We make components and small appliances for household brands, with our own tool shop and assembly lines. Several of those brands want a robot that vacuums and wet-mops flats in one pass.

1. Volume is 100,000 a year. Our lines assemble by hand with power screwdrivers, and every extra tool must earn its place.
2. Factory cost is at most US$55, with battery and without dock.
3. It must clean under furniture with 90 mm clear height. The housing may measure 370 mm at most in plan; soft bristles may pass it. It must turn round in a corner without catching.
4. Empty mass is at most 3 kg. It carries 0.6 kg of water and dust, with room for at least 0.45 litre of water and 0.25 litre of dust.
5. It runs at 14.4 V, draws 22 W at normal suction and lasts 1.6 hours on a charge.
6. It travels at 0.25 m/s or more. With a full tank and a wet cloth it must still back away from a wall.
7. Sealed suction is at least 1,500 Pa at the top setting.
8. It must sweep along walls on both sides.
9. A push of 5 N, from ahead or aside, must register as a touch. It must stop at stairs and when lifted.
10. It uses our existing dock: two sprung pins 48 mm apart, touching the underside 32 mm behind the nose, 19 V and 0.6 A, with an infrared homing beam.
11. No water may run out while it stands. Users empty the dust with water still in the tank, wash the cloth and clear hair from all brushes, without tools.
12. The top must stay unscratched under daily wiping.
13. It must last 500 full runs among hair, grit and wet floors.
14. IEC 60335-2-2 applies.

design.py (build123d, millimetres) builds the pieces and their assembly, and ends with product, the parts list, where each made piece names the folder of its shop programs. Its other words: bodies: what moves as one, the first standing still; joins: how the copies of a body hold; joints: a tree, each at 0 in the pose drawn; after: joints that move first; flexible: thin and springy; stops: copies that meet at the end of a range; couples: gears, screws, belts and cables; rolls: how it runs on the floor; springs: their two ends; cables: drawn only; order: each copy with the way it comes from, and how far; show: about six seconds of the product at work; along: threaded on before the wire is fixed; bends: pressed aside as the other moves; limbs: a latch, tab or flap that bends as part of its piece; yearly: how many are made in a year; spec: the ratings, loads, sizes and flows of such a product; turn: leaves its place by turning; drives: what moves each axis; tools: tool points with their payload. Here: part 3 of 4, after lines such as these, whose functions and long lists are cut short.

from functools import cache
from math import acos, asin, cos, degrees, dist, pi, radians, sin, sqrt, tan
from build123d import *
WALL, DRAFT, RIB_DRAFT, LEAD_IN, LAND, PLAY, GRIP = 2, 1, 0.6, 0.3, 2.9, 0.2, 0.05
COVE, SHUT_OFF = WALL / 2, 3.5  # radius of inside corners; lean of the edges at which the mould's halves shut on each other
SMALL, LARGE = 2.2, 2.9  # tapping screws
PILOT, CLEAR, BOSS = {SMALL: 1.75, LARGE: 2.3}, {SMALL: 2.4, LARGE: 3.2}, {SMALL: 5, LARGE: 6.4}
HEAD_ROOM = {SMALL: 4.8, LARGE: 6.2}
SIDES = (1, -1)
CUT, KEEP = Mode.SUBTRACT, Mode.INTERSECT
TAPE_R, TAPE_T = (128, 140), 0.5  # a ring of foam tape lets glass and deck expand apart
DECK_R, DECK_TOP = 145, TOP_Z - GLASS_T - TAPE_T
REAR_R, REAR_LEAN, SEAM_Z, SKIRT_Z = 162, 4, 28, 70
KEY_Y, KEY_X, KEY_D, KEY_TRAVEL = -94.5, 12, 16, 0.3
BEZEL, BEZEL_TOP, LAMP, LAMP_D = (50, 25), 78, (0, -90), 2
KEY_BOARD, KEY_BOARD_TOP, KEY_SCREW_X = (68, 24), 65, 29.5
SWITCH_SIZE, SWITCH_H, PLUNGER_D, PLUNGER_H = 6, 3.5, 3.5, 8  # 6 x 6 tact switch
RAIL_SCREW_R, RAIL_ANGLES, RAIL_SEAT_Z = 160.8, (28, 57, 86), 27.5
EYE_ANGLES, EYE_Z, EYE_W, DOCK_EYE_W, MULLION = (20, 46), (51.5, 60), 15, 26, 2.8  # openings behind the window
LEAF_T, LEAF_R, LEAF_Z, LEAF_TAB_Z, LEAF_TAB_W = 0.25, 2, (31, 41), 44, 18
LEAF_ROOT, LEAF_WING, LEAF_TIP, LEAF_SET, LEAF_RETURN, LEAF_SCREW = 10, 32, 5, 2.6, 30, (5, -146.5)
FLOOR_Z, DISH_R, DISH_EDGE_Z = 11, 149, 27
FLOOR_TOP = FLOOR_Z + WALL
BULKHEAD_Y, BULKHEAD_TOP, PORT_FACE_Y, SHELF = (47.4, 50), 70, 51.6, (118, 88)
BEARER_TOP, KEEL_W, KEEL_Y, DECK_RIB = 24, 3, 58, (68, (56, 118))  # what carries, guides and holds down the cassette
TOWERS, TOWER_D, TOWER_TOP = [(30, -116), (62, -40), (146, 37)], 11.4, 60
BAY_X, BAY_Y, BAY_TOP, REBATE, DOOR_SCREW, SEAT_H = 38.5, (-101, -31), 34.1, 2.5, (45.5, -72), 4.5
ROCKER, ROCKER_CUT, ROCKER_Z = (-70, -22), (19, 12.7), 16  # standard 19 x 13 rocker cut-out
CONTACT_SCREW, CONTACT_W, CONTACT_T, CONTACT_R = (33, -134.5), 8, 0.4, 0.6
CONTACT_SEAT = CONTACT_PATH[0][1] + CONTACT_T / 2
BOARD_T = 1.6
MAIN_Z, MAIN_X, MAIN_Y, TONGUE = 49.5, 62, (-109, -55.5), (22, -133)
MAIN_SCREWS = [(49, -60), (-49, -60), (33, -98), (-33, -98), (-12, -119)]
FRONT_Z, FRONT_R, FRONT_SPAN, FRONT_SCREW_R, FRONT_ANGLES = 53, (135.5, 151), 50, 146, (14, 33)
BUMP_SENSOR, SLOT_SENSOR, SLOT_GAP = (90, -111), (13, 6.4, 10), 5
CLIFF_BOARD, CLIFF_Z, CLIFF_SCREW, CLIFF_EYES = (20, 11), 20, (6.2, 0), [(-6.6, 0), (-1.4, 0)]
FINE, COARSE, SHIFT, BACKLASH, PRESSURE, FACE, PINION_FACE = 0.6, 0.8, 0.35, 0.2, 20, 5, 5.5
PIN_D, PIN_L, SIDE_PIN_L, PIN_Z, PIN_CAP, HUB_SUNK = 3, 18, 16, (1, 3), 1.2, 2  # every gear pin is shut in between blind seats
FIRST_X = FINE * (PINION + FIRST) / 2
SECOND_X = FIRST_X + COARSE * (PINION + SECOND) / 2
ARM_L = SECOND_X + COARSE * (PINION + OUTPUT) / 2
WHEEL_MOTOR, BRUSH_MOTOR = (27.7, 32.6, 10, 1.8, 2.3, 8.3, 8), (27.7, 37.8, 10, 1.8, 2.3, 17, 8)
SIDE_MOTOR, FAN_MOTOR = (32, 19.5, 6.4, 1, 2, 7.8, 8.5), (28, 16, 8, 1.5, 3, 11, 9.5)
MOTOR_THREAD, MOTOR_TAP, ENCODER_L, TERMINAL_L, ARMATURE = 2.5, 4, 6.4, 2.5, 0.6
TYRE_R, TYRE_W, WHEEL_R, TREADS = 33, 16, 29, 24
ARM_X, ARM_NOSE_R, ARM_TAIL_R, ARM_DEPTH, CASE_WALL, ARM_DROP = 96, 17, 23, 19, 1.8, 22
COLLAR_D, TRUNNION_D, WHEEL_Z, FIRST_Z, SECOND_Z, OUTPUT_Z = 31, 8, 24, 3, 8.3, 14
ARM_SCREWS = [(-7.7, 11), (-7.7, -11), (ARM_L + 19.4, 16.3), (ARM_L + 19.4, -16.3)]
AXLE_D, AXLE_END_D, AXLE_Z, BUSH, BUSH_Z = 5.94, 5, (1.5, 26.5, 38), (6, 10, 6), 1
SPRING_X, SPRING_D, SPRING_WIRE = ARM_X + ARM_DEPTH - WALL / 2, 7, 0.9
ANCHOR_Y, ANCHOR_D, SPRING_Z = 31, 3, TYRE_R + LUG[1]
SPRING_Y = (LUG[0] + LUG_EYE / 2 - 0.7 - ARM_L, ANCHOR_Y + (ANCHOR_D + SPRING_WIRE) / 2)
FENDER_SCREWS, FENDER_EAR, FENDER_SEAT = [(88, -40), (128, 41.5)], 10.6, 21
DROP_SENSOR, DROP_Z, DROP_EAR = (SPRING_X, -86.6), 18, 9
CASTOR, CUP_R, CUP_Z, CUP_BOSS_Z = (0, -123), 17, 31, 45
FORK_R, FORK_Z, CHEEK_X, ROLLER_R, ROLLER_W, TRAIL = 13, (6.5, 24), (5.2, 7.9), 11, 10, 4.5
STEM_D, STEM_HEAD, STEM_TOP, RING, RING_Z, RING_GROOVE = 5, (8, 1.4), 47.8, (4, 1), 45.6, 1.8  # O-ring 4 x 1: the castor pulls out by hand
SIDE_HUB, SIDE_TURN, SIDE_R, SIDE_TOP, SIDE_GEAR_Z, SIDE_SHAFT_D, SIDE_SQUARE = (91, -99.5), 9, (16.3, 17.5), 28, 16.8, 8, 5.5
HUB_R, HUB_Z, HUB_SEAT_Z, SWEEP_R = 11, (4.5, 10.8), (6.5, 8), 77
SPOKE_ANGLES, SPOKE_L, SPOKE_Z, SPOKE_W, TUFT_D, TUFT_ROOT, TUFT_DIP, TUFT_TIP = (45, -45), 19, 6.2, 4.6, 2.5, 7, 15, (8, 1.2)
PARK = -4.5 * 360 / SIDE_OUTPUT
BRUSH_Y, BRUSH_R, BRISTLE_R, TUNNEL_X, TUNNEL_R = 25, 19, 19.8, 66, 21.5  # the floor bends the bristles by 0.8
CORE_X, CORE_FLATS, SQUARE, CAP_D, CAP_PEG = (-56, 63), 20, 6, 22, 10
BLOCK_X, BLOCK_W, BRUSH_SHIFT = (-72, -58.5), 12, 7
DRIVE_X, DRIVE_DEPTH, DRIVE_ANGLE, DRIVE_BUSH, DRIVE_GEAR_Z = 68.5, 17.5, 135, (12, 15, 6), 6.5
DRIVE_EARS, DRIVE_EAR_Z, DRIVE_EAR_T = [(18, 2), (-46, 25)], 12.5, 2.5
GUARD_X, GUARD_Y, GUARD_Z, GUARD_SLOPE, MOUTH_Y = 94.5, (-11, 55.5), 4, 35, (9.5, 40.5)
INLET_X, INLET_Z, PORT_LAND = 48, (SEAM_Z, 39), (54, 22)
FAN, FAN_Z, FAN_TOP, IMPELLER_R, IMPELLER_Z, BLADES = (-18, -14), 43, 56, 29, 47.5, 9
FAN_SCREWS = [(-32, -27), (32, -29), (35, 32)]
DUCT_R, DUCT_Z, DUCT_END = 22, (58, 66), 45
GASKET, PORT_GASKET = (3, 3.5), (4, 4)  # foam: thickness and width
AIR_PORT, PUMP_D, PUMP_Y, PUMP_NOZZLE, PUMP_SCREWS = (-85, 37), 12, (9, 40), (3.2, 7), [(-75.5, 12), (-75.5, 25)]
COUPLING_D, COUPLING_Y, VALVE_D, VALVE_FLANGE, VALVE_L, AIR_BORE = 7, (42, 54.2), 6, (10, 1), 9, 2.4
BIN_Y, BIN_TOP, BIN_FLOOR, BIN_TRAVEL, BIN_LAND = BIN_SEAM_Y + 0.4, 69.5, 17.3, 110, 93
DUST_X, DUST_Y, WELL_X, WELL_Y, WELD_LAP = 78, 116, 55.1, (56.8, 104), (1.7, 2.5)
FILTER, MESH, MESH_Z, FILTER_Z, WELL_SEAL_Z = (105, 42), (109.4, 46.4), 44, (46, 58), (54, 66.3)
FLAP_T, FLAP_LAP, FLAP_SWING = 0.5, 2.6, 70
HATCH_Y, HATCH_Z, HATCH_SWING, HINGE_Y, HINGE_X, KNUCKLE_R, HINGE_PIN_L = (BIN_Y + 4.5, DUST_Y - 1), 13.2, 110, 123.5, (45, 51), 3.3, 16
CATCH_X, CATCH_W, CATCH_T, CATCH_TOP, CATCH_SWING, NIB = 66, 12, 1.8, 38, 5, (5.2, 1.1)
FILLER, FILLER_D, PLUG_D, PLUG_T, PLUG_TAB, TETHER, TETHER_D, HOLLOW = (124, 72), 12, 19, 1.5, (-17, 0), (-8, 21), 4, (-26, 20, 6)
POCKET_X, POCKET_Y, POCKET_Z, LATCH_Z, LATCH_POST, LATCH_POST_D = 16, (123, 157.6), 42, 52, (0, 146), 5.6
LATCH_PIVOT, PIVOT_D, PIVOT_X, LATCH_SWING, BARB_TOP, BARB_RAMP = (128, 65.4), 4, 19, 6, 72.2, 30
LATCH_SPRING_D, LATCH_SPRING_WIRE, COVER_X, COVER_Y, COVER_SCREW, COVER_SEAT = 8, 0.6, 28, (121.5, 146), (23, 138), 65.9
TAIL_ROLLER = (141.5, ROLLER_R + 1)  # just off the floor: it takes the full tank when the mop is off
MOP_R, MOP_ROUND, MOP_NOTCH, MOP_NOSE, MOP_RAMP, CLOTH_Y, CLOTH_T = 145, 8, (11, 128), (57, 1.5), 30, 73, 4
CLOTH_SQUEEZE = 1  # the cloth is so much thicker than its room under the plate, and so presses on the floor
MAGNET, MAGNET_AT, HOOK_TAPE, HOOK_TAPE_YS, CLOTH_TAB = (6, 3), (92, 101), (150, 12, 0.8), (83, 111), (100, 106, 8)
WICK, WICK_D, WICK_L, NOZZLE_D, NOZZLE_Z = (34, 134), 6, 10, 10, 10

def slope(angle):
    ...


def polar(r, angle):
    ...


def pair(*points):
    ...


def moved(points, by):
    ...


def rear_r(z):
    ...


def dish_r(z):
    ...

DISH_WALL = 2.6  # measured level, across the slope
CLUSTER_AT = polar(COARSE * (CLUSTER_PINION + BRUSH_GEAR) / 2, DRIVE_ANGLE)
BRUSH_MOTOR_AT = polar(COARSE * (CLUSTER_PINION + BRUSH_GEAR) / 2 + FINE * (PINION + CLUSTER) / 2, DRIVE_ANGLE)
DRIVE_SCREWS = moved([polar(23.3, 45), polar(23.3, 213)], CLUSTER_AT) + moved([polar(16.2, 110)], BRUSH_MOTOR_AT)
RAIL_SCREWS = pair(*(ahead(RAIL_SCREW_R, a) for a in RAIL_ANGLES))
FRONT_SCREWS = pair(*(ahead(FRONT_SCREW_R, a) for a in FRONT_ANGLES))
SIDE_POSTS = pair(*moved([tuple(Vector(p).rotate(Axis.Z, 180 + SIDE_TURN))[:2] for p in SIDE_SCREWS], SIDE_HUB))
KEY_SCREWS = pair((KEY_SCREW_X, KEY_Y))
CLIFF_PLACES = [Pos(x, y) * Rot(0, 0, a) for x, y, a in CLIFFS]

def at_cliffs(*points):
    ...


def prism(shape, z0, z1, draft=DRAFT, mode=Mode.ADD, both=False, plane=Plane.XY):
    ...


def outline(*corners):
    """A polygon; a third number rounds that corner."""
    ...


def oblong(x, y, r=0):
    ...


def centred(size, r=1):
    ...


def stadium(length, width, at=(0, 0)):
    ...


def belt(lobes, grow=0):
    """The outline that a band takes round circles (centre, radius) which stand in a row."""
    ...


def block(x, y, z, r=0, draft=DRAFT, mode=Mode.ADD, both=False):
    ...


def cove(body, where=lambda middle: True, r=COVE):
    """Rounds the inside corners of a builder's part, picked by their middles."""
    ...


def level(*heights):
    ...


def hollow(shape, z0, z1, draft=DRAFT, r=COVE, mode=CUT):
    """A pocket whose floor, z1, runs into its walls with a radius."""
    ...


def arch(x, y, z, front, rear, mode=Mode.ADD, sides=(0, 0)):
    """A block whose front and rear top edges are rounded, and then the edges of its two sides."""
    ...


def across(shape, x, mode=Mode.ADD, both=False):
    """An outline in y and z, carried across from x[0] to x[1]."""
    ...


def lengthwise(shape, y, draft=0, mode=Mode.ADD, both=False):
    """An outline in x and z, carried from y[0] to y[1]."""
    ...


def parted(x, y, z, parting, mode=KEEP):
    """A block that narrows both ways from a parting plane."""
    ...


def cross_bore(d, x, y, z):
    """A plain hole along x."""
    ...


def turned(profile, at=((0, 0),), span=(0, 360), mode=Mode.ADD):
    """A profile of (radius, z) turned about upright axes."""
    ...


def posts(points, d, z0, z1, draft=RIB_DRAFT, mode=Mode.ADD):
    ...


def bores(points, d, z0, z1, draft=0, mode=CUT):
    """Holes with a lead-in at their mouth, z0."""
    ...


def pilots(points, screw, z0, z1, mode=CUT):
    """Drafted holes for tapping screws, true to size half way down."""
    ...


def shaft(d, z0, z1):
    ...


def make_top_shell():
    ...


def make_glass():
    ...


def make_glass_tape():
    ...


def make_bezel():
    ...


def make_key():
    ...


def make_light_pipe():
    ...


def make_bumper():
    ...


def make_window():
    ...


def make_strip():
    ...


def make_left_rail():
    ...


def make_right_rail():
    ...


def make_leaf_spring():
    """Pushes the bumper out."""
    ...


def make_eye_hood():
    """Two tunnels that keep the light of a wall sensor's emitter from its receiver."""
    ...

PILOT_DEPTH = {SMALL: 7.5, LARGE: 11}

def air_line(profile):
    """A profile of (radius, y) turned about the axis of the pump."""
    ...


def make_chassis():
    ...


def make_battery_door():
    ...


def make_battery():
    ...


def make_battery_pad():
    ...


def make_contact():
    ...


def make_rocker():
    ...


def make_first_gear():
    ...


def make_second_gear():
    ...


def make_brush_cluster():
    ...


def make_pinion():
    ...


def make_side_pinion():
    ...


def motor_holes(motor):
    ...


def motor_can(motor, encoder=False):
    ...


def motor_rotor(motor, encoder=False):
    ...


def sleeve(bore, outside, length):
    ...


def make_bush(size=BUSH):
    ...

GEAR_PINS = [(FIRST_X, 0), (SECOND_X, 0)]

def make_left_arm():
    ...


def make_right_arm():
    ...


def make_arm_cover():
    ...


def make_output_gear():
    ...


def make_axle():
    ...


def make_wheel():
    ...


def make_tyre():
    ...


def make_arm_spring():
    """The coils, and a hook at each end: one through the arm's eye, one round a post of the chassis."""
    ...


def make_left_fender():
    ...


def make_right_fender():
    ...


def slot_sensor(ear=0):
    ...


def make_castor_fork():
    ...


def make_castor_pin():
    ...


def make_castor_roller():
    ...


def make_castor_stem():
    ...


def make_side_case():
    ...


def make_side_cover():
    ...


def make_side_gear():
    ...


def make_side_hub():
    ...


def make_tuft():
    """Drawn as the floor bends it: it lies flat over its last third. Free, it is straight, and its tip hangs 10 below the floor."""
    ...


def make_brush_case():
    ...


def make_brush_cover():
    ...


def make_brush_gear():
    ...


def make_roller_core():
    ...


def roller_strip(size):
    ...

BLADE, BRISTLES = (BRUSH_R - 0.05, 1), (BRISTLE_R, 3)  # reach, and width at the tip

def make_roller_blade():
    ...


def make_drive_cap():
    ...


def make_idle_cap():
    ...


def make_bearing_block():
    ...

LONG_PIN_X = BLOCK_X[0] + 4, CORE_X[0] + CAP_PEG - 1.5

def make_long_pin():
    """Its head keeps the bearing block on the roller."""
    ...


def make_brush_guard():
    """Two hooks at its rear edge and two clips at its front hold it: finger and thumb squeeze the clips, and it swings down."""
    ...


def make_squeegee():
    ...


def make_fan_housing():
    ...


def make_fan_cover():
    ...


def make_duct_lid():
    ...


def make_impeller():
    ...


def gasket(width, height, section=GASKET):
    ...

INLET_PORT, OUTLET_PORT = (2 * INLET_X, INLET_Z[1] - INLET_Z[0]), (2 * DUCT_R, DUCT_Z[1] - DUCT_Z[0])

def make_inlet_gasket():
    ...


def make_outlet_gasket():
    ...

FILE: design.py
# Air pump


def make_pump():
    r, (rear, front), (tip, length) = PUMP_D / 2, PUMP_Y, PUMP_NOZZLE
    with BuildPart() as part:
        add(air_line([(0, rear), (r, rear, 0.5), (r, front, 1), (tip / 2, front), (tip / 2, front + length, 0.3), (1, front + length), (1, front - 3), (0, front - 3)]))
        for screw in PUMP_SCREWS:
            prism(belt([((AIR_PORT[0], screw[1]), 2.8), (screw, 2.8)]), AIR_PORT[1] - WALL / 2, AIR_PORT[1] + WALL / 2, 0)
        posts(PUMP_SCREWS, CLEAR[SMALL], AIR_PORT[1] - WALL, AIR_PORT[1] + WALL, 0, CUT)
    return part.part


def make_air_coupling():
    """It sits in the bulkhead and grips the pump's nozzle; the tank's valve presses its lip back by 0.8."""
    r, bore, (start, lip), face = COUPLING_D / 2, PUMP_NOZZLE[0] / 2 - 0.1, COUPLING_Y, BULKHEAD_Y[1] - 0.2
    with BuildPart() as part:
        turned([(bore + 0.4, start), (r - 0.5, start), (r, start + 1), (r, face), (r + 1.5, face), (r + 1.5, face + 1.5), (r - 0.4, face + 1.8), (r - 0.6, lip), (bore + 0.4, lip), (bore, face), (bore, start + 0.5)])
    return part.part


def make_air_valve():
    r, (flange, thick), bore = VALVE_D / 2 + 0.1, VALVE_FLANGE, AIR_BORE / 2
    with BuildPart() as part:
        turned([(bore, -thick), (flange / 2, -thick), (flange / 2, 0), (r, 0), (r, VALVE_L / 2), (1.2, VALVE_L), (0, VALVE_L), (0, VALVE_L - 1.5), (bore, VALVE_L / 2)])
    return part.part


# Cassette


def behind(y, z, mode=KEEP):
    block((-180, 180), (y, 180), z, draft=RIB_DRAFT, mode=mode)


def plug_outline(grow):
    """The plug's head with its pull tab and its tether."""
    with BuildSketch() as sketch:
        Circle(PLUG_D / 2 + grow)
        add(belt([((0, 0), 6), (PLUG_TAB, 5)], grow))
        add(belt([((0, 0), 1.5), (TETHER, TETHER_D / 2 + 1.2)], grow))
    return sketch.sketch


HOLLOW_AT, TETHER_AT = moved([(HOLLOW[0], 0), TETHER], FILLER)
PIVOT_SLOT = [LATCH_PIVOT[0] + s * (PIVOT_D / 2 + 0.1) for s in (-1, 1)], LATCH_PIVOT[1] - PIVOT_D / 2 - 0.1


@cache
def bin_wells():
    """All that opens upward: the filter's well, the latch's pocket with the bed of its cover, and the bed of the filler plug."""
    under = BIN_TOP - WALL
    with BuildPart() as part:
        hollow(oblong((-WELL_X, WELL_X), WELL_Y, 4.5), BIN_TOP, MESH_Z, RIB_DRAFT, mode=Mode.ADD)
        hollow(oblong((-POCKET_X, POCKET_X), POCKET_Y, 1.5), BIN_TOP, POCKET_Z, mode=Mode.ADD)
        block((0.3 - POCKET_X, POCKET_X - 0.3), (POCKET_Y[1] - 5, REAR_R + 1), (BIN_TOP, LATCH_Z - 2))
        block((-COVER_X - PLAY, COVER_X + PLAY), (COVER_Y[0] - PLAY, COVER_Y[1] + PLAY), (BIN_TOP, under), 2.2, 0)
        block((-PIVOT_X - 0.4, PIVOT_X + 0.4), PIVOT_SLOT[0], (under, PIVOT_SLOT[1]), draft=RIB_DRAFT)
        posts(pair(COVER_SCREW), 8.4, under, COVER_SEAT)
        prism(Pos(FILLER) * plug_outline(LEAD_IN), BIN_TOP, BIN_TOP - PLUG_T, 0)
        turned([(0, BIN_TOP), (HOLLOW[1] / 2, BIN_TOP), (HOLLOW[1] / 2 - HOLLOW[2] * slope(10), BIN_TOP - HOLLOW[2], COVE), (0, BIN_TOP - HOLLOW[2])], [HOLLOW_AT])
    return part.part


def bin_ports():
    with BuildPart() as part:
        lengthwise(oblong((FAN[0] - DUCT_R, FAN[0] + DUCT_R), DUCT_Z, 2), (BIN_Y - 1, WELL_Y[0] + 1), DRAFT)
        lengthwise(oblong((-INLET_X, INLET_X), (INLET_Z[0] - 3, INLET_Z[1]), 2), (BIN_Y - 1, WELL_Y[0] + 0.5), DRAFT)
        add(air_line([(0, BIN_Y - 1), (VALVE_D / 2, BIN_Y - 1), (VALVE_D / 2, WELL_Y[0]), (0, WELL_Y[0])]))
    return part.part


def bin_body(inset):
    with BuildPart() as body:
        posts([(0, 0)], 2 * (REAR_R - inset), SEAM_Z, BIN_TOP - inset, REAR_LEAN)
        behind(BIN_Y + inset, (SEAM_Z, BIN_TOP))
    return body.part


def dust_outline(grow):
    """Round the middle of the wall between dust and water; it is open toward the front."""
    return oblong((-DUST_X - grow, DUST_X + grow), (0, DUST_Y + grow), 3 + grow)


@cache
def water_room():
    with BuildPart() as room:
        add(bin_body(WALL))
        prism(dust_outline(1 + (BIN_TOP - SEAM_Z) * slope(RIB_DRAFT)), BIN_TOP, SEAM_Z, RIB_DRAFT, CUT)
        fillet([edge for edge in room.edges() if SEAM_Z + 1 < (edge @ 0.5).Z < BIN_TOP - WALL - 1 and (edge @ 0.5).Y < BIN_Y + 2 * WALL], 1.5 * COVE)
    return room.part


@cache
def make_bin_shell():
    under, (slot, seat) = BIN_TOP - WALL, PIVOT_SLOT
    stop = LATCH_PIVOT[1] - (LATCH_PIVOT[1] - LATCH_Z) / cos(radians(LATCH_SWING)) - (LATCH_POST[1] + LATCH_POST_D / 2 - LATCH_PIVOT[0]) * slope(LATCH_SWING)
    with BuildPart() as part:
        add(bin_body(0))
        add(water_room(), mode=CUT)
        block((1 - DUST_X, DUST_X - 1), (BIN_Y + WALL, DUST_Y - 1), (SEAM_Z, under), 2, RIB_DRAFT, CUT)
        # The filter's well, and what lies behind the latch's pocket
        block((-WELL_X - WALL, WELL_X + WALL), (BIN_Y + 1, WELL_Y[1] + WALL), (under, MESH_Z - WALL))
        block((-POCKET_X - WALL, POCKET_X + WALL), (POCKET_Y[0] - WALL, REAR_R), (under, POCKET_Z - WALL))
        cove(part, lambda middle: middle.Z > MESH_Z or middle.Y > DUST_Y)
        # Ribs on the wet side of the partition, and what lies behind the latch's cover and the filler
        block((DUST_X / 2 - 0.9, DUST_X / 2 + 0.9), (DUST_Y, DUST_Y + 6), (under, SEAM_Z + WELD_LAP[1] + 1), draft=RIB_DRAFT, both=True)
        block((-COVER_X - WALL, COVER_X + WALL), (COVER_Y[0] - WALL, COVER_Y[1] + WALL), (under, under - WALL), 4)
        block((-PIVOT_X - 2.4, PIVOT_X + 2.4), (slot[0] - WALL, slot[1] + WALL), (under, seat - WALL))
        posts(pair(COVER_SCREW), 12, under, COVER_SEAT - WALL)
        posts(pair(COVER_SCREW), BOSS[SMALL] + PLAY, under, COVER_SEAT - PILOT_DEPTH[SMALL])
        prism(Pos(FILLER) * plug_outline(WALL), under, under - PLUG_T, 0)
        posts([HOLLOW_AT], HOLLOW[1] + 2 * WALL - 0.6, under, under - HOLLOW[2], 10)
        posts([FILLER], FILLER_D + 2 * WALL, under, under - 6)
        posts([TETHER_AT], TETHER_D + 3.4, under, under - 6)
        cove(part, lambda middle: level(under - PLUG_T)(middle) and middle.X > FILLER[0] - FILLER_D)
        posts([(0, 0)], 2 * REAR_R, SEAM_Z, BIN_TOP, REAR_LEAN, KEEP)
        block((-BIN_LAND, BIN_LAND), (BIN_Y, BIN_Y + 1.5), (SEAM_Z, BIN_TOP), draft=0)
        add(bin_wells(), mode=CUT)
        add(bin_ports(), mode=CUT)
        block((5 - WELL_X, WELL_X - 5), (WELL_Y[0] + 5, WELL_Y[1] - 5), (MESH_Z - WALL, MESH_Z), 3, 0, CUT)
        bores([FILLER], FILLER_D, BIN_TOP - PLUG_T, under - 6, RIB_DRAFT)
        bores([TETHER_AT], TETHER_D, BIN_TOP - PLUG_T, under - 4.5, RIB_DRAFT)
        pilots(pair(COVER_SCREW), SMALL, COVER_SEAT, COVER_SEAT - 6)
        # The post of the latch's spring is also its lower stop
        posts([LATCH_POST], LATCH_POST_D + 2 * (stop - POCKET_Z) * slope(RIB_DRAFT), POCKET_Z, stop)
        posts([LATCH_POST], LATCH_POST_D - 2.6, stop, POCKET_Z, mode=CUT)
    return part.part


HINGE_PIN_X = [(sum(HINGE_X) + s * HINGE_PIN_L) / 2 for s in (-1, 1)]


@cache
def base_pockets():
    """All that opens downward: the grooves for the bearers, the well of the tail roller and the seats of the magnets."""
    y, z = TAIL_ROLLER
    with BuildPart() as part:
        for s in SIDES:
            hollow(oblong((s * SPRING_X - 3, s * SPRING_X + 3), (BIN_Y - 2, SHELF[1]), 1.3), BIN_FLOOR - 1, BEARER_TOP, mode=Mode.ADD)
        arch((-CHEEK_X[0] - 0.4, CHEEK_X[0] + 0.4), (y - ROLLER_R - 1.4, y + ROLLER_R + 1.4), (FORK_Z[0], z + ROLLER_R + 1.2), 10, 10)
        posts(pair(MAGNET_AT), MAGNET[0] + 0.1, FLOOR_Z, FLOOR_Z + MAGNET[1], 0)
    return part.part


def lugs(x, y, z, r):
    """A pair of lugs under the base, round an axis along x."""
    with BuildPart() as lug:
        across(belt([((y, z), r), ((y, BIN_FLOOR + 3), r + 0.4)]), (x[0] - 1, x[1] + 1))
        block(x, (y - 2 * r, y + 2 * r), (BIN_FLOOR + 1, z - r - 1), draft=RIB_DRAFT, mode=KEEP)
    add([lug.part, lug.part.mirror(Plane.YZ)])


@cache
def make_bin_base():
    floor, (thick, high), (y, z) = BIN_FLOOR + WALL, WELD_LAP, TAIL_ROLLER
    lap, rim = SEAM_Z + high, REAR_R - WALL - thick
    with BuildPart() as tongue:
        add(water_room())
        block((-180, 180), (0, 180), (SEAM_Z, lap), draft=0, mode=KEEP)
    with BuildPart() as tank:
        turned([(0, floor), (dish_r(floor) - DISH_WALL, floor), (rim - 0.1, DISH_EDGE_Z - 1.4), (rim, lap), (0, lap)])
        behind(BIN_Y + WALL + thick - 0.1, (lap, BIN_FLOOR))
        prism(dust_outline(1.1 + thick), floor, lap, RIB_DRAFT, CUT)
        block((SPRING_X - 3 - WALL, SPRING_X + 3 + WALL), (BIN_Y, SHELF[1] + WALL), (BIN_FLOOR, BEARER_TOP + WALL), mode=CUT, both=True)
        fillet(tank.edges().group_by(Axis.Z)[0], COVE)
        arch((-CHEEK_X[0] - WALL, CHEEK_X[0] + WALL), (y - ROLLER_R - 3.3, y + ROLLER_R + 3.3), (z, z + ROLLER_R + 1.2 + WALL), 12, 12, CUT)
    with BuildPart() as part:
        turned([(0, BIN_FLOOR), (dish_r(BIN_FLOOR), BIN_FLOOR), (REAR_R, DISH_EDGE_Z), (REAR_R, SEAM_Z), (0, SEAM_Z)])
        behind(BIN_Y, (SEAM_Z, FLOOR_Z))
        # A tongue runs right round the tank, for a shear weld; the 0.3 that melts is left off
        add(tongue.part)
        add(tank.part, mode=CUT)
        # The dust room is open below, over the hatch
        hollow(oblong((1 - DUST_X, DUST_X - 1), (BIN_Y + WALL, DUST_Y - 1), 2), SEAM_Z, floor, RIB_DRAFT)
        block((1.2 - DUST_X, DUST_X - 1.2), (HATCH_Y[0], HATCH_Y[1] - PLAY), (floor + COVE, BIN_FLOOR), 2, 0, CUT)
        across(outline((BIN_Y + 1, SEAM_Z), (BIN_Y - NIB[1], SEAM_Z), (BIN_Y - NIB[1], SEAM_Z - 1), (BIN_Y + 1, SEAM_Z - 5)), (CATCH_X - NIB[0] / 2, CATCH_X + NIB[0] / 2), both=True)
        lugs((HINGE_PIN_X[0], HINGE_X[0] - 0.1), HINGE_Y, HATCH_Z, KNUCKLE_R)
        lugs((HINGE_X[1] + 0.1, HINGE_PIN_X[1]), HINGE_Y, HATCH_Z, KNUCKLE_R)
        lugs(CHEEK_X, y, z, ROLLER_R - FORK_Z[0])
        # Nozzles for the wicks, and bosses for the magnets
        posts(pair(WICK), NOZZLE_D, BIN_FLOOR, NOZZLE_Z)
        bores(pair(WICK), WICK_D - PLAY, NOZZLE_Z, floor, RIB_DRAFT)
        posts(pair(MAGNET_AT), MAGNET[0] + 3.6, BIN_FLOOR, FLOOR_Z)
        cove(part, lambda middle: level(BIN_FLOOR)(middle) and (middle.X > DUST_X or middle.X < -DUST_X or middle.Y > HINGE_Y + 5 and abs(middle.X) > FORK_R))
        posts(pair(MAGNET_AT), MAGNET[0], floor, FLOOR_Z + MAGNET[1] + 1.6, mode=CUT)
        add(base_pockets(), mode=CUT)
        add([cross_bore(PIN_D - GRIP, (-DUST_X, DUST_X), HINGE_Y, HATCH_Z), cross_bore(PIN_D - GRIP, (-FORK_R, FORK_R), y, z)], mode=CUT)
    return part.part


HATCH_OPENING = 2 * DUST_X - 1.6, HATCH_Y[1] - HATCH_Y[0] + 0.6
CATCH_Y, CATCH_KNEE = BIN_Y - LEAD_IN, CATCH_TOP - 6


def catch_windows():
    with BuildPart() as part:
        lengthwise(oblong((CATCH_X - NIB[0] / 2 - 0.4, CATCH_X + NIB[0] / 2 + 0.4), (SEAM_Z - 3.6, SEAM_Z + 0.05)), (BIN_Y - 4, BIN_Y), both=True)
    return part.part


@cache
def make_bin_hatch():
    """The floor of the dust room. With the mop off and both catches pulled forward it drops open, and the tank stays upright."""
    top, x, rear = HATCH_Z + WALL, HATCH_OPENING[0] / 2 + GASKET[1] + 0.5, HATCH_Y[1] + GASKET[1] + 1
    toe, toe_r = 4.8, 1  # a toe on each knuckle meets the base when the hatch is open
    toe_at = moved([polar(toe, degrees(asin((BIN_FLOOR - HATCH_Z - toe_r) / toe)) - HATCH_SWING)], (HINGE_Y, HATCH_Z))[0]
    with BuildPart() as knuckle:
        across(belt([((HINGE_Y, HATCH_Z), KNUCKLE_R), (toe_at, toe_r)]), (0, DUST_X))
        across(outline((SHELF[1], HATCH_Z), (DUST_Y - 4, HATCH_Z - 2.6), (HINGE_Y, HATCH_Z - 2.6), (HINGE_Y, top), (SHELF[1], top)), (0, DUST_X))
        parted((HINGE_X[0] + 0.1, HINGE_X[1] - 0.1), (BIN_Y, 2 * HINGE_Y), (0, BIN_FLOOR), HATCH_Z)
    with BuildPart() as catch:
        y, knee = CATCH_Y, CATCH_KNEE
        across(outline((y - CATCH_T, HATCH_Z), (BIN_Y + 2, HATCH_Z), (BIN_Y + 2, top), (y, top, 0.8), (y - 0.2, knee), (y - 1.7, CATCH_TOP), (y - 1.5 - CATCH_T, CATCH_TOP), (y - CATCH_T, knee)), (0, DUST_X))
        block((CATCH_X - CATCH_W / 2, CATCH_X + CATCH_W / 2), (y - 5, y + 5), (HATCH_Z, CATCH_TOP), draft=RIB_DRAFT, mode=KEEP)
    with BuildPart() as part:
        block((-x, x), (BIN_Y, rear), (HATCH_Z, top), 5, 0)
        block((5 - x, x - 5), (rear - CASE_WALL, rear - 0.1), (HATCH_Z, HATCH_Z - 3))
        # The keel runs in the shelf's slot and guides the cassette
        prism(stadium(rear - 1 - KEEL_Y, KEEL_W).rotate(Axis.Z, 90).translate((0, (rear - 1 + KEEL_Y) / 2)), HATCH_Z, FLOOR_Z + PLAY)
        add([shape for own in (knuckle.part, catch.part) for shape in (own, own.mirror(Plane.YZ))])
        add([cross_bore(PIN_D + 0.15, (-DUST_X, DUST_X), HINGE_Y, HATCH_Z), catch_windows()], mode=CUT)
    return part.part


def make_hatch_gasket():
    return gasket(*HATCH_OPENING)


FLAP_SIZE = [size + 2 * FLAP_LAP for size in INLET_PORT]


def make_inlet_flap():
    """Glued along its top edge. The suction lifts it, and it then turns the dirt away from the filter."""
    with BuildPart() as part:
        prism(centred(FLAP_SIZE), 0, FLAP_T, 0)
    return part.part

def make_bin_lid():
    under, front = BIN_TOP - WALL, -FILTER[1] / 2
    with BuildPart() as part:
        prism(centred(FILTER, 2), BIN_TOP, BIN_TOP - LAND, 0)
        prism(centred(FILTER, 2), BIN_TOP - LAND, FILTER_Z[1])
        hollow(centred((FILTER[0] - 2 * WALL, FILTER[1] - 2 * WALL), 1.3), FILTER_Z[1], under)
        with PolarLocations(0, 2):  # a notch for the outlet, whichever way round the lid goes in
            block((FAN[0] - DUCT_R - 1, FAN[0] + DUCT_R + 1), (front - 1, front + 4), (FILTER_Z[1], DUCT_Z[1] + PLAY), mode=CUT)
        # Two finger dips
        dips = [(25 + s * 10, 0) for s in SIDES]
        posts(dips, 18, under, under - 5)
        cove(part, level(under), 0.9)
        posts(dips, 14.4, BIN_TOP, under - 3.2, mode=CUT)
        cove(part, level(under - 3.2))
    return part.part


def make_filter():
    x, y, height = FILTER[0] / 2, FILTER[1] / 2, FILTER_Z[1] - FILTER_Z[0]
    pleats, span = 18, x - 3
    crest = [(-span + span * k / pleats, height - 1 if k % 2 else 2) for k in range(2 * pleats + 1)]
    with BuildPart() as part:
        prism(centred(FILTER, 2), 0, height, 0)
        block((3.5 - x, x - 3.5), (3.5 - y, y - 3.5), (0, height), draft=0, mode=CUT)
        lengthwise(outline(*crest, *((u, v - 1.5) for u, v in crest[::-1])), (y - 2, 2 - y))
        block((x - 3.5, x - 2.7), (-7, 7), (height, height + 9), draft=0, both=True)  # pull tabs
    return part.part


def make_mesh_filter():
    x, y = FILTER[0] / 2 - 3.5, FILTER[1] / 2 - 3.5
    with BuildPart() as part:
        prism(centred(MESH, 4.5), 0, FILTER_Z[0] - MESH_Z, 0)
        fillet(part.edges().group_by(Axis.Z)[0], COVE)
        with GridLocations(2 * x / 3, 0, 3, 1):
            block((0.8 - x / 3, x / 3 - 0.8), (-y, y), (0.3, WALL), draft=0, mode=CUT)
    return part.part


def make_well_seal():
    """One goes round the filter and one round the lid; the well squeezes them by 31 and 26%."""
    return gasket(*FILTER)


def make_filler_plug():
    """A narrow bead shuts the tank airtight, so that no water runs while the pump stands."""
    r, tip = FILLER_D / 2, -PLUG_T - 4.5
    with BuildPart() as part:
        prism(plug_outline(0), -PLUG_T, 0, 0)
        turned([(r - 0.2, -PLUG_T), (r - 0.2, tip + 2.6), (r + 0.15, tip + 2), (r + 0.15, tip + 1.4), (r - 0.7, tip), (r - 1.5, tip), (r - 1.5, -PLUG_T)])
        turned([(0, -PLUG_T), (TETHER_D / 2 + 0.2, -PLUG_T), (TETHER_D / 2 + 0.2, tip + 1), (TETHER_D / 2 - 0.4, tip), (0, tip)], [TETHER])
    return part.part


LATCH_X, LATCH_WEB = POCKET_X - 0.6, LATCH_PIVOT[0] + 6


def latch_room():
    """Between the latch's cheeks: before its web, and the cup for the finger behind it."""
    x = LATCH_X - 2.1
    with BuildPart() as part:
        block((-x, x), (POCKET_Y[0] - 2, LATCH_WEB - 0.8), (BARB_TOP + 1, LATCH_Z - 1), 1.3, RIB_DRAFT)
        hollow(oblong((-x, x), (LATCH_WEB + 0.8, REAR_R), 1.4), BARB_TOP + 1, LATCH_Z + WALL, RIB_DRAFT, mode=Mode.ADD)
        block((-LATCH_X, LATCH_X), (POCKET_Y[1] - 3.4, POCKET_Y[1] - 1.2), (LATCH_Z + WALL, LATCH_Z + WALL + 1.5), draft=10, mode=CUT)  # a lip to pull by
    return part.part


def latch_side():
    """The faces of the barbs lie round the pivot, so that the gaskets' push neither lifts the latch nor opens it."""
    (y, z), under = LATCH_PIVOT, BIN_TOP - WALL
    reach = Vector(sqrt((rear_r(SKIRT_Z) - WALL) ** 2 - LATCH_X**2) - y, SKIRT_Z - z).length - 0.06
    face = [(y + sqrt(reach**2 - (height - z) ** 2), height) for height in (z, SKIRT_Z - 1, SKIRT_Z, BARB_TOP)]
    crest = face[-1][0] - 0.6
    foot = crest - (BARB_TOP - under) / slope(BARB_RAMP)
    heel = face[0][0] - (z - LATCH_Z) * slope(SHUT_OFF)
    return outline((y - 3.2, z), (y - 3, z - 2.5), (LATCH_WEB - 2, LATCH_Z), (heel, LATCH_Z), *face, (crest, BARB_TOP), (foot, under), (COVER_Y[1] - 4, under), (y - 3, under - 0.7))


@cache
def make_latch():
    """A rocker."""
    y, z = LATCH_PIVOT
    with BuildPart() as part:
        across(latch_side(), (-POCKET_X, POCKET_X))
        parted((-LATCH_X, LATCH_X), (POCKET_Y[0] - 2, REAR_R), (LATCH_Z, BARB_TOP), z)
        add(cross_bore(PIVOT_D, (-PIVOT_X, PIVOT_X), y, z))
        add(latch_room(), mode=CUT)
    return part.part


def make_latch_cover():
    """It shuts the latch's trunnions in, and is its upper stop."""
    under = BIN_TOP - WALL
    with BuildPart() as part:
        block((-COVER_X, COVER_X), COVER_Y, (BIN_TOP, under), 2, 0)
        posts(pair(COVER_SCREW), 8, under, COVER_SEAT)
        posts(pair(COVER_SCREW), HEAD_ROOM[SMALL], BIN_TOP, under, mode=CUT)
        posts(pair(COVER_SCREW), CLEAR[SMALL], under, COVER_SEAT, 0, CUT)
    return part.part


def make_latch_spring():
    return sleeve(LATCH_SPRING_D - 2 * LATCH_SPRING_WIRE, LATCH_SPRING_D, LATCH_Z - POCKET_Z)


def mop_outline(front):
    """A segment, notched for the tail roller."""
    with BuildSketch() as sketch:
        Circle(MOP_R)
        split(bisect_by=Plane.XZ.offset(-front), keep=Keep.BOTTOM)
        fillet(sketch.vertices().group_by(Axis.Y)[0], MOP_ROUND)
        add(oblong((-MOP_NOTCH[0], MOP_NOTCH[0]), (MOP_NOTCH[1], REAR_R), 4), mode=CUT)
    return sketch.sketch


def mop_section():
    """Under and upper side of the plate: a ramp leads from the shelf down to a lip before the cloth."""
    (y, lip), top = MOP_NOSE, FLOOR_Z - LEAD_IN
    foot = y + (top - 1.5 - lip) / slope(MOP_RAMP)
    under = [(y, top - 1.5), (foot, lip), (CLOTH_Y - 0.5, lip), (CLOTH_Y - 0.3, CLOTH_T), (REAR_R, CLOTH_T)]
    upper = [(y, top), (y + 1.2, top), (y + 1.2 + (top - CLOTH_T - WALL) / slope(MOP_RAMP), CLOTH_T + WALL), (REAR_R, CLOTH_T + WALL)]
    return under, upper


@cache
def make_mop_plate():
    """Two magnets hold it under the cassette, and its cups take the drag at the nozzles."""
    top, (under, upper), (length, width, deep) = CLOTH_T + WALL, mop_section(), HOOK_TAPE
    with BuildPart() as part:
        across(outline(*under, *upper[::-1]), (-MOP_R, MOP_R))
        prism(mop_outline(MOP_NOSE[0] - MOP_ROUND), 0, FLOOR_Z, 0, KEEP)
        posts(pair(WICK), NOZZLE_D + 3.4, top, NOZZLE_Z + 3)
        bores(pair(WICK), NOZZLE_D + 0.1, NOZZLE_Z + 3, NOZZLE_Z)
        posts(pair(WICK), WICK_D + 1, NOZZLE_Z, CLOTH_T, mode=CUT)
        posts(pair(MAGNET_AT), MAGNET[0] + 3.6, top, FLOOR_Z)
        posts(pair(MAGNET_AT), MAGNET[0] + 0.1, FLOOR_Z, FLOOR_Z - MAGNET[1], 0, CUT)
        posts(pair(MAGNET_AT), MAGNET[0], CLOTH_T, top, mode=CUT)
        for y in HOOK_TAPE_YS:
            prism(Pos(0, y) * centred((length + 1, width + 1)), CLOTH_T, CLOTH_T + deep, 0, CUT)
        for y in (SHELF[1] + 8, SHELF[1] + 20):
            block((-80, 80), (y - 0.7, y + 0.7), (top, FLOOR_Z - 1))
    return part.part


def make_hook_tape():
    with BuildPart() as part:
        prism(centred(HOOK_TAPE[:2]), -0.4, HOOK_TAPE[2], 0)  # its hooks reach into the cloth
    return part.part


def make_mop_cloth():
    """It clings to the hook tapes, and is peeled off by a tab to be washed."""
    with BuildPart() as part:
        with BuildSketch():
            add(mop_outline(CLOTH_Y))
            with Locations(*pair(CLOTH_TAB[:2])):
                Circle(CLOTH_TAB[2])
        extrude(amount=CLOTH_T + CLOTH_SQUEEZE)
    return part.part


def make_wick():
    with BuildPart() as part:
        Cylinder(WICK_D / 2, WICK_L, align=(Align.CENTER, Align.CENTER, Align.MIN))
    return part.part


# Circuit boards


def bare_board(shape, screws):
    with BuildPart() as part:
        prism(shape, 0, BOARD_T, 0)
        posts(screws, CLEAR[SMALL], 0, BOARD_T, 0, CUT)
    return part.part


def main_outline():
    half = [(MAIN_X, MAIN_Y[1], 2), (MAIN_X, MAIN_Y[0], 2), (TONGUE[0], MAIN_Y[0], 2), (*TONGUE, 2)]
    return outline(*half, *((-x, y, r) for x, y, r in half[::-1]))


def front_outline():
    with BuildSketch() as sketch:
        with BuildLine():
            inner, outer = (CenterArc((0, 0), r, -90 - FRONT_SPAN, 2 * FRONT_SPAN) for r in FRONT_R)
            Line(inner @ 0, outer @ 0)
            Line(inner @ 1, outer @ 1)
        make_face()
    return sketch.sketch


def make_main_board():
    return bare_board(main_outline(), MAIN_SCREWS)


def make_front_board():
    return bare_board(front_outline(), FRONT_SCREWS)


def make_key_board():
    return bare_board(centred(KEY_BOARD), pair((KEY_SCREW_X, 0)))


def make_cliff_board():
    return bare_board(centred(CLIFF_BOARD), [CLIFF_SCREW])


def make_key_switch():
    side = (-SWITCH_SIZE / 2, SWITCH_SIZE / 2)
    with BuildPart() as part:
        block(side, side, (0, SWITCH_H), 0.3, 0)
        posts([(0, 0)], PLUNGER_D + 0.1, SWITCH_H, 1.5 - KEY_TRAVEL, 0, CUT)
    return part.part


def make_key_plunger():
    with BuildPart() as part:
        shaft(PLUNGER_D, 1.5, PLUNGER_H)
    return part.part


# Standard parts


def pan_screw(d, length, head_d, head_h, point):
    with BuildPart() as part:
        turned([(0, -length), (point[0] / 2, -length), (d / 2, point[1] - length), (d / 2, 0), (head_d / 2, 0), (head_d / 2, head_h / 2), (head_d / 3, head_h), (0, head_h)])
        with PolarLocations(0, 2, 0, 180):
            block((-head_d / 4, head_d / 4), (-0.3, 0.3), (head_h, head_h / 3), draft=0, mode=CUT)
    return part.part


def tapping_screw(d, length):
    return pan_screw(d, length, *{SMALL: (4.2, 1.8, (0.4, 1.8)), LARGE: (5.5, 2.4, (0.6, 2.3))}[d])


def dowel(length):
    with BuildPart() as part:
        Cylinder(PIN_D / 2, length, align=(Align.CENTER, Align.CENTER, Align.MIN))
        chamfer(part.edges().filter_by(GeomType.CIRCLE), LEAD_IN)
    return part.part


def make_grip_ring():
    with BuildPart() as part:
        Torus(sum(RING) / 2, RING[1] / 2)
    return part.part


def make_magnet():
    with BuildPart() as part:
        Cylinder(MAGNET[0] / 2, MAGNET[1], align=(Align.CENTER, Align.CENTER, Align.MIN))
        chamfer(part.edges().filter_by(GeomType.CIRCLE), 0.15)
    return part.part


# Where the modules stand


def facing(origin, z_dir, x_dir=(0, 1, 0)):
    return Plane(origin, x_dir, z_dir).location


def spot(place, *point):
    return list((place * Pos(*point)).position)


FLIP = Rot(180, 0, 0)
ARMS = [facing((s * ARM_X, -ARM_L, TYRE_R), (s, 0, 0)) for s in SIDES]
SIDE_UNITS = [Pos(s * SIDE_HUB[0], SIDE_HUB[1]) * Rot(0, 0, 90 + s * (90 + SIDE_TURN)) for s in SIDES]
SIDE_BRUSHES = [unit * Rot(0, 0, s * PARK) for unit, s in zip(SIDE_UNITS, SIDES)]
SIDE_MOTORS = [unit * Pos(0, 0, SIDE_TOP + WALL) * FLIP for unit in SIDE_UNITS]
DRIVE = facing((DRIVE_X, BRUSH_Y, BRUSH_R), (1, 0, 0))
ROLLER = facing((0, BRUSH_Y, BRUSH_R), (1, 0, 0))
BRUSH_MOTOR_PLACE = DRIVE * Pos(BRUSH_MOTOR_AT) * Rot(0, 0, DRIVE_ANGLE)
FAN_MOTOR_PLACE = Pos(*FAN, FAN_Z)
CLIFF_BOARDS = [place * Pos(0, 0, CLIFF_Z + BOARD_T) * FLIP for place in CLIFF_PLACES]
CONTACTS = [Pos(s * CONTACT_SCREW[0], CONTACT_SCREW[1]) * Rot(0, 0, 90 - s * 90) for s in SIDES]
DROP_SENSORS = [Pos(s * DROP_SENSOR[0], DROP_SENSOR[1], DROP_Z) * Rot(0, 0, 90 - s * 90) for s in SIDES]
KEYS = pair((KEY_X, KEY_Y))
ROLLERS = [facing((0, y, z), (1, 0, 0)) for y, z in ((CASTOR[1] + TRAIL, ROLLER_R), TAIL_ROLLER)]
CLUSTER_H = FACE + PINION_FACE
FLAP_Y = BIN_Y + WALL + (INLET_Z[1] - SEAM_Z) * slope(RIB_DRAFT)


def port(x, y, z):
    return facing((x, y, z), (0, 1, 0), (1, 0, 0))


if __name__ == "__main__":
    small_screw, long_screw, large_screw, case_screw = tapping_screw(SMALL, 6.5), tapping_screw(SMALL, 9.5), tapping_screw(LARGE, 9.5), tapping_screw(LARGE, 13)
    motor_screw = pan_screw(MOTOR_THREAD, 5, 5, 2.1, (1.9, 0.3))
    wheel_motor, wheel_rotor = motor_can(WHEEL_MOTOR, True), motor_rotor(WHEEL_MOTOR, True)
    side_motor, side_rotor = motor_can(SIDE_MOTOR), motor_rotor(SIDE_MOTOR)
    pinion, side_pinion, first_gear, second_gear, output_gear, side_gear = make_pinion(), make_side_pinion(), make_first_gear(), make_second_gear(), make_output_gear(), make_side_gear()
    arm_cover, axle, bush, gear_pin, tyre, arm_spring = make_arm_cover(), make_axle(), make_bush(), dowel(PIN_L), make_tyre(), make_arm_spring()
    side_case, side_cover, side_hub, tuft, side_pin = make_side_case(), make_side_cover(), make_side_hub(), make_tuft(), dowel(SIDE_PIN_L)
    key, key_switch, key_plunger, contact, cliff_board = make_key(), make_key_switch(), make_key_plunger(), make_contact(), make_cliff_board()
    blade, bristles, outlet_gasket, wick = make_roller_blade(), roller_strip(BRISTLES), make_outlet_gasket(), make_wick()
    bump_sensor, drop_sensor, well_seal, eye_hood = slot_sensor(), slot_sensor(DROP_EAR), make_well_seal(), make_eye_hood()
    castor_roller, castor_pin, magnet, hook_tape = make_castor_roller(), make_castor_pin(), make_magnet(), make_hook_tape()
    assembly = Compound(children=[
        Location() * make_chassis(),  # Chassis-1
        Location() * make_top_shell(),  # Top shell-1
        Pos(0, 0, DECK_TOP) * make_glass_tape(),  # Glass tape-1
        Pos(0, 0, DECK_TOP + TAPE_T) * make_glass(),  # Glass top-1
        Pos(0, KEY_Y) * make_bezel(),  # Bezel-1
        Pos(LAMP) * make_light_pipe(),  # Light pipe-1
        *[Pos(p) * key for p in KEYS],  # Key
        Pos(0, KEY_Y, KEY_BOARD_TOP - BOARD_T) * make_key_board(),  # Key board-1
        *[Pos(*p, KEY_BOARD_TOP) * key_switch for p in KEYS],  # Key switch
        *[Pos(*p, KEY_BOARD_TOP) * key_plunger for p in KEYS],  # Key plunger
        *[Pos(*p, KEY_BOARD_TOP - BOARD_T) * FLIP * small_screw for p in KEY_SCREWS],  # Key board screw
        *[Pos(*p, TOWER_TOP - WALL) * FLIP * large_screw for p in pair(*TOWERS)],  # Shell screw
        Location() * make_bumper(),  # Bumper-1
        Location() * make_window(),  # Bumper window-1
        Location() * make_strip(),  # Bumper strip-1
        Location() * make_left_rail(),  # Left rail-1
        Location() * make_right_rail(),  # Right rail-1
        *[Pos(*p, RAIL_SEAT_Z) * FLIP * long_screw for p in RAIL_SCREWS],  # Rail screw
        Location() * make_leaf_spring(),  # Leaf spring-1
        *[Pos(*p, LEAF_TAB_Z + LEAF_T) * small_screw for p in pair(LEAF_SCREW)],  # Leaf screw
        ARMS[0] * make_left_arm(),  # Left arm-1
        ARMS[1] * make_right_arm(),  # Right arm-1
        *[arm * arm_cover for arm in ARMS],  # Arm cover
        *[arm * Pos(*p, ARM_DEPTH + WALL) * long_screw for arm in ARMS for p in ARM_SCREWS],  # Arm screw
        *[arm * wheel_motor for arm in ARMS],  # Wheel motor
        *[arm * wheel_rotor for arm in ARMS],  # Wheel rotor
        *[arm * Pos(*p, WALL) * motor_screw for arm in ARMS for p in motor_holes(WHEEL_MOTOR)],  # Motor screw
        *[arm * Pos(0, 0, WHEEL_MOTOR[5] - PINION_FACE) * pinion for arm in ARMS],  # Pinion
        *[arm * Pos(*p, z) * gear_pin for arm in ARMS for p, z in zip(GEAR_PINS, PIN_Z)],  # Cluster pin
        *[arm * Pos(FIRST_X, 0, FIRST_Z) * first_gear for arm in ARMS],  # First gear
        *[arm * Pos(SECOND_X, 0, SECOND_Z) * second_gear for arm in ARMS],  # Second gear
        *[arm * Pos(ARM_L, 0, OUTPUT_Z) * output_gear for arm in ARMS],  # Output gear
        *[arm * Pos(ARM_L, 0, z) * bush for arm in ARMS for z in (BUSH_Z, ARM_DEPTH)],  # Axle bush
        *[arm * Pos(ARM_L, 0) * axle for arm in ARMS],  # Axle
        *[arm * Pos(ARM_L, 0, WHEEL_Z) * make_wheel() for arm in ARMS],  # Wheel
        *[arm * Pos(ARM_L, 0, WHEEL_Z) * tyre for arm in ARMS],  # Tyre
        *[facing((s * SPRING_X, SPRING_Y[0], SPRING_Z), (0, 1, 0), (1, 0, 0)) * arm_spring for s in SIDES],  # Arm spring
        Location() * make_left_fender(),  # Left fender-1
        Location() * make_right_fender(),  # Right fender-1
        *[Pos(*p, FENDER_SEAT + WALL) * large_screw for p in pair(*FENDER_SCREWS)],  # Fender screw
        *[place * drop_sensor for place in DROP_SENSORS],  # Drop sensor
        *[place * Pos(-DROP_EAR, 0, WALL) * small_screw for place in DROP_SENSORS],  # Sensor screw
        Pos(CASTOR) * make_castor_fork(),  # Castor fork-1
        Pos(CASTOR) * make_castor_stem(),  # Castor stem-1
        Pos(*CASTOR, RING_Z) * make_grip_ring(),  # Grip ring-1
        *[place * castor_roller for place in ROLLERS],  # Castor roller
        *[place * castor_pin for place in ROLLERS],  # Castor pin
        *[unit * side_case for unit in SIDE_UNITS],  # Side case
        *[unit * side_cover for unit in SIDE_UNITS],  # Side cover
        *[Pos(*p, SIDE_TOP + WALL) * case_screw for p in SIDE_POSTS],  # Side case screw
        *[place * side_motor for place in SIDE_MOTORS],  # Side motor
        *[place * side_rotor for place in SIDE_MOTORS],  # Side rotor
        *[place * Pos(*p, WALL) * motor_screw for place in SIDE_MOTORS for p in motor_holes(SIDE_MOTOR)],  # Motor screw
        *[place * Pos(0, 0, SIDE_MOTOR[5] - PINION_FACE) * side_pinion for place in SIDE_MOTORS],  # Side pinion
        *[unit * Pos(FIRST_X, 0, FLOOR_TOP) * side_pin for unit in SIDE_UNITS],  # Short pin
        *[unit * Pos(FIRST_X, 0, SIDE_GEAR_Z + CLUSTER_H) * FLIP * first_gear for unit in SIDE_UNITS],  # First gear
        *[place * Pos(0, 0, SIDE_GEAR_Z) * side_gear for place in SIDE_BRUSHES],  # Side gear
        *[place * side_hub for place in SIDE_BRUSHES],  # Side hub
        *[place * Rot(0, 0, a) * tuft for place in SIDE_BRUSHES for a in SPOKE_ANGLES],  # Bristle tuft
        *[place * Pos(0, 0, HUB_SEAT_Z[0]) * FLIP * small_screw for place in SIDE_BRUSHES],  # Hub screw
        DRIVE * make_brush_case(),  # Brush case-1
        DRIVE * make_brush_cover(),  # Brush cover-1
        *[DRIVE * Pos(*p, DRIVE_DEPTH + WALL) * long_screw for p in DRIVE_SCREWS],  # Brush cover screw
        *[Pos(DRIVE_X + DRIVE_EAR_Z, BRUSH_Y + u, BRUSH_R + v + DRIVE_EAR_T) * large_screw for u, v in DRIVE_EARS],  # Brush case screw
        BRUSH_MOTOR_PLACE * motor_can(BRUSH_MOTOR),  # Brush motor-1
        BRUSH_MOTOR_PLACE * motor_rotor(BRUSH_MOTOR),  # Brush rotor-1
        *[BRUSH_MOTOR_PLACE * Pos(*p, WALL) * motor_screw for p in motor_holes(BRUSH_MOTOR)],  # Motor screw
        BRUSH_MOTOR_PLACE * Pos(0, 0, BRUSH_MOTOR[5] - PINION_FACE) * pinion,  # Pinion-3
        DRIVE * Pos(*CLUSTER_AT, PIN_Z[0]) * gear_pin,  # Cluster pin-5
        DRIVE * Pos(*CLUSTER_AT, DRIVE_GEAR_Z + CLUSTER_H) * Rot(0, 0, DRIVE_ANGLE + 180) * FLIP * make_brush_cluster(),  # Brush cluster-1
        DRIVE * make_bush(DRIVE_BUSH),  # Brush bush-1
        DRIVE * Pos(0, 0, DRIVE_GEAR_Z) * make_brush_gear(),  # Brush gear-1
        ROLLER * Pos(0, 0, CORE_X[0]) * make_roller_core(),  # Roller core-1
        *[ROLLER * Pos(0, 0, CORE_X[0]) * Rot(0, 0, a) * blade for a in (90, 270)],  # Roller blade
        *[ROLLER * Pos(0, 0, CORE_X[0]) * Rot(0, 0, a) * bristles for a in (0, 180)],  # Bristle strip
        ROLLER * Pos(0, 0, CORE_X[1]) * make_drive_cap(),  # Drive cap-1
        ROLLER * Pos(0, 0, CORE_X[0]) * FLIP * make_idle_cap(),  # Idle cap-1
        ROLLER * Pos(0, 0, sum(LONG_PIN_X) / 2) * FLIP * make_long_pin(),  # Long pin-1
        ROLLER * Pos(0, 0, BLOCK_X[0]) * make_bearing_block(),  # Bearing block-1
        Location() * make_brush_guard(),  # Brush guard-1
        Pos(sum(CORE_X) / 2, MOUTH_Y[1] + 0.3, GUARD_Z) * make_squeegee(),  # Squeegee-1
        Pos(FAN) * make_fan_housing(),  # Fan housing-1
        Pos(FAN) * make_fan_cover(),  # Fan cover-1
        Pos(FAN) * make_duct_lid(),  # Duct lid-1
        Pos(FAN) * make_impeller(),  # Impeller-1
        FAN_MOTOR_PLACE * motor_can(FAN_MOTOR),  # Fan motor-1
        FAN_MOTOR_PLACE * motor_rotor(FAN_MOTOR),  # Fan rotor-1
        *[FAN_MOTOR_PLACE * Pos(*p, WALL) * motor_screw for p in motor_holes(FAN_MOTOR)],  # Motor screw
        *[Pos(*p, DUCT_Z[0]) * case_screw for p in moved(FAN_SCREWS, FAN)],  # Fan screw
        port(0, PORT_FACE_Y, sum(INLET_Z) / 2) * make_inlet_gasket(),  # Inlet gasket-1
        *[port(FAN[0], y, sum(DUCT_Z) / 2) * outlet_gasket for y in (PORT_FACE_Y, DUCT_END)],  # Outlet gasket
        Location() * make_pump(),  # Air pump-1
        *[Pos(*p, AIR_PORT[1] + WALL / 2) * small_screw for p in PUMP_SCREWS],  # Pump screw
        port(AIR_PORT[0], 0, AIR_PORT[1]) * make_air_coupling(),  # Air coupling-1
        Pos(0, 0, MAIN_Z) * make_main_board(),  # Main board-1
        *[Pos(*p, MAIN_Z + BOARD_T) * small_screw for p in MAIN_SCREWS],  # Main board screw
        Pos(0, 0, FRONT_Z) * make_front_board(),  # Front board-1
        *[Pos(*p, FRONT_Z + BOARD_T) * small_screw for p in FRONT_SCREWS],  # Front board screw
        *[Pos(*p, FRONT_Z + BOARD_T) * bump_sensor for p in pair(BUMP_SENSOR)],  # Bump sensor
        *[Pos(0, 0, FRONT_Z + BOARD_T) * Rot(0, 0, s * a) * eye_hood for s in SIDES for a in EYE_ANGLES],  # Eye hood
        *[place * cliff_board for place in CLIFF_BOARDS],  # Cliff board
        *[Pos(*p, CLIFF_Z + BOARD_T) * small_screw for p in at_cliffs(CLIFF_SCREW)],  # Cliff screw
        *[place * contact for place in CONTACTS],  # Charging contact
        *[Pos(*p, CONTACT_SEAT - CONTACT_T) * FLIP * small_screw for p in pair(CONTACT_SCREW)],  # Contact screw
        Pos(*ROCKER, ROCKER_Z) * FLIP * make_rocker(),  # Power switch-1
        Pos(0, sum(BAY_Y) / 2, FLOOR_TOP) * make_battery(),  # Battery-1
        Pos(0, DOOR_SCREW[1], BAY_TOP - GASKET[0]) * make_battery_pad(),  # Battery pad-1
        Location() * make_battery_door(),  # Battery door-1
        *[Pos(*p, FLOOR_Z + SEAT_H - WALL) * FLIP * large_screw for p in pair(DOOR_SCREW)],  # Door screw
        Location() * make_bin_shell(),  # Bin shell-1
        Location() * make_bin_base(),  # Bin base-1
        Location() * make_bin_hatch(),  # Bin hatch-1
        Pos(0, sum(HATCH_Y) / 2 - 0.1, HATCH_Z + WALL) * make_hatch_gasket(),  # Hatch gasket-1
        *[facing((s * HINGE_PIN_X[0], HINGE_Y, HATCH_Z), (s, 0, 0)) * dowel(HINGE_PIN_L) for s in SIDES],  # Hinge pin
        port(0, FLAP_Y, sum(INLET_Z) / 2) * make_inlet_flap(),  # Inlet flap-1
        port(AIR_PORT[0], BIN_Y, AIR_PORT[1]) * make_air_valve(),  # Air valve-1
        Pos(0, sum(WELL_Y) / 2, MESH_Z) * make_mesh_filter(),  # Mesh filter-1
        Pos(0, sum(WELL_Y) / 2) * make_bin_lid(),  # Bin lid-1
        Pos(0, sum(WELL_Y) / 2, FILTER_Z[0]) * make_filter(),  # Filter-1
        *[Pos(0, sum(WELL_Y) / 2, z) * well_seal for z in WELL_SEAL_Z],  # Well seal
        Pos(*FILLER, BIN_TOP) * make_filler_plug(),  # Filler plug-1
        Location() * make_latch(),  # Latch-1
        Pos(*LATCH_POST, POCKET_Z) * make_latch_spring(),  # Latch spring-1
        Location() * make_latch_cover(),  # Latch cover-1
        *[Pos(*p, BIN_TOP - WALL) * small_screw for p in pair(COVER_SCREW)],  # Latch screw
        *[Pos(*p, NOZZLE_Z) * wick for p in pair(WICK)],  # Wick
        Location() * make_mop_plate(),  # Mop plate-1
        *[Pos(*p, z) * magnet for z in (FLOOR_Z, FLOOR_Z - MAGNET[1]) for p in pair(MAGNET_AT)],  # Mop magnet
        *[Pos(0, y, CLOTH_T) * hook_tape for y in HOOK_TAPE_YS],  # Hook tape
        Location() * make_mop_cloth(),  # Mop cloth-1
    ])


# The product

UP, DOWN, LEFT, RIGHT, BACK, FORE = [0, 0, 1], [0, 0, -1], [1, 0, 0], [-1, 0, 0], [0, 1, 0], [0, -1, 0]
HANDS = [("left", 1, 1), ("right", -1, 2)]  # name, side, number of the copy
BLACK, INNER, GEAR_WHITE = "#2a2a2d plastic", "#38383b plastic", "#ece9df plastic"


def copies(name, *numbers):
    return [f"{name}-{n}" for n in numbers]


def put(names, way=None, travel=40):
    names = [names] if isinstance(names, str) else names
    return {"put": names, "from": way, "travel": travel} if way else {"put": names}


def group(name, *steps):
    return {"group": name, "steps": list(steps)}


def made(material, finish, *names, **more):
    return {name: {"folder": name.lower().replace(" ", "_"), "material": material, "finish": finish, **more} for name in names}


def standard(size, *names):
    return {name: {"bought": size} for name in names}


def motor_unit(name, motor, sold_as, grams):
    taps = [{"male": False, "d": MOTOR_THREAD, "pitch": 0.45, "from": [*p, 0], "to": [*p, -MOTOR_TAP]} for p in motor_holes(motor)]
    unit = {"bought": sold_as, "material": "steel", "finish": "zinc steel"}
    return {f"{name} motor": {**unit, "grams": grams[0], "threads": taps}, f"{name} rotor": {**unit, "grams": grams[1]}}


def hinge(name, on, at, axis, **more):
    return {"name": name, "type": "hinge", "on": on, "moves": name, "at": list(at), "axis": axis, **more}


def slide(name, on, at, axis, travel, **more):
    return {"name": name, "type": "slide", "on": on, "moves": name, "at": list(at), "axis": axis, "range": [0, travel], **more}


def mesh(follows, drive, ratio, *between):
    return {"follows": follows, "drive": drive, "ratio": -ratio, "between": list(between)}
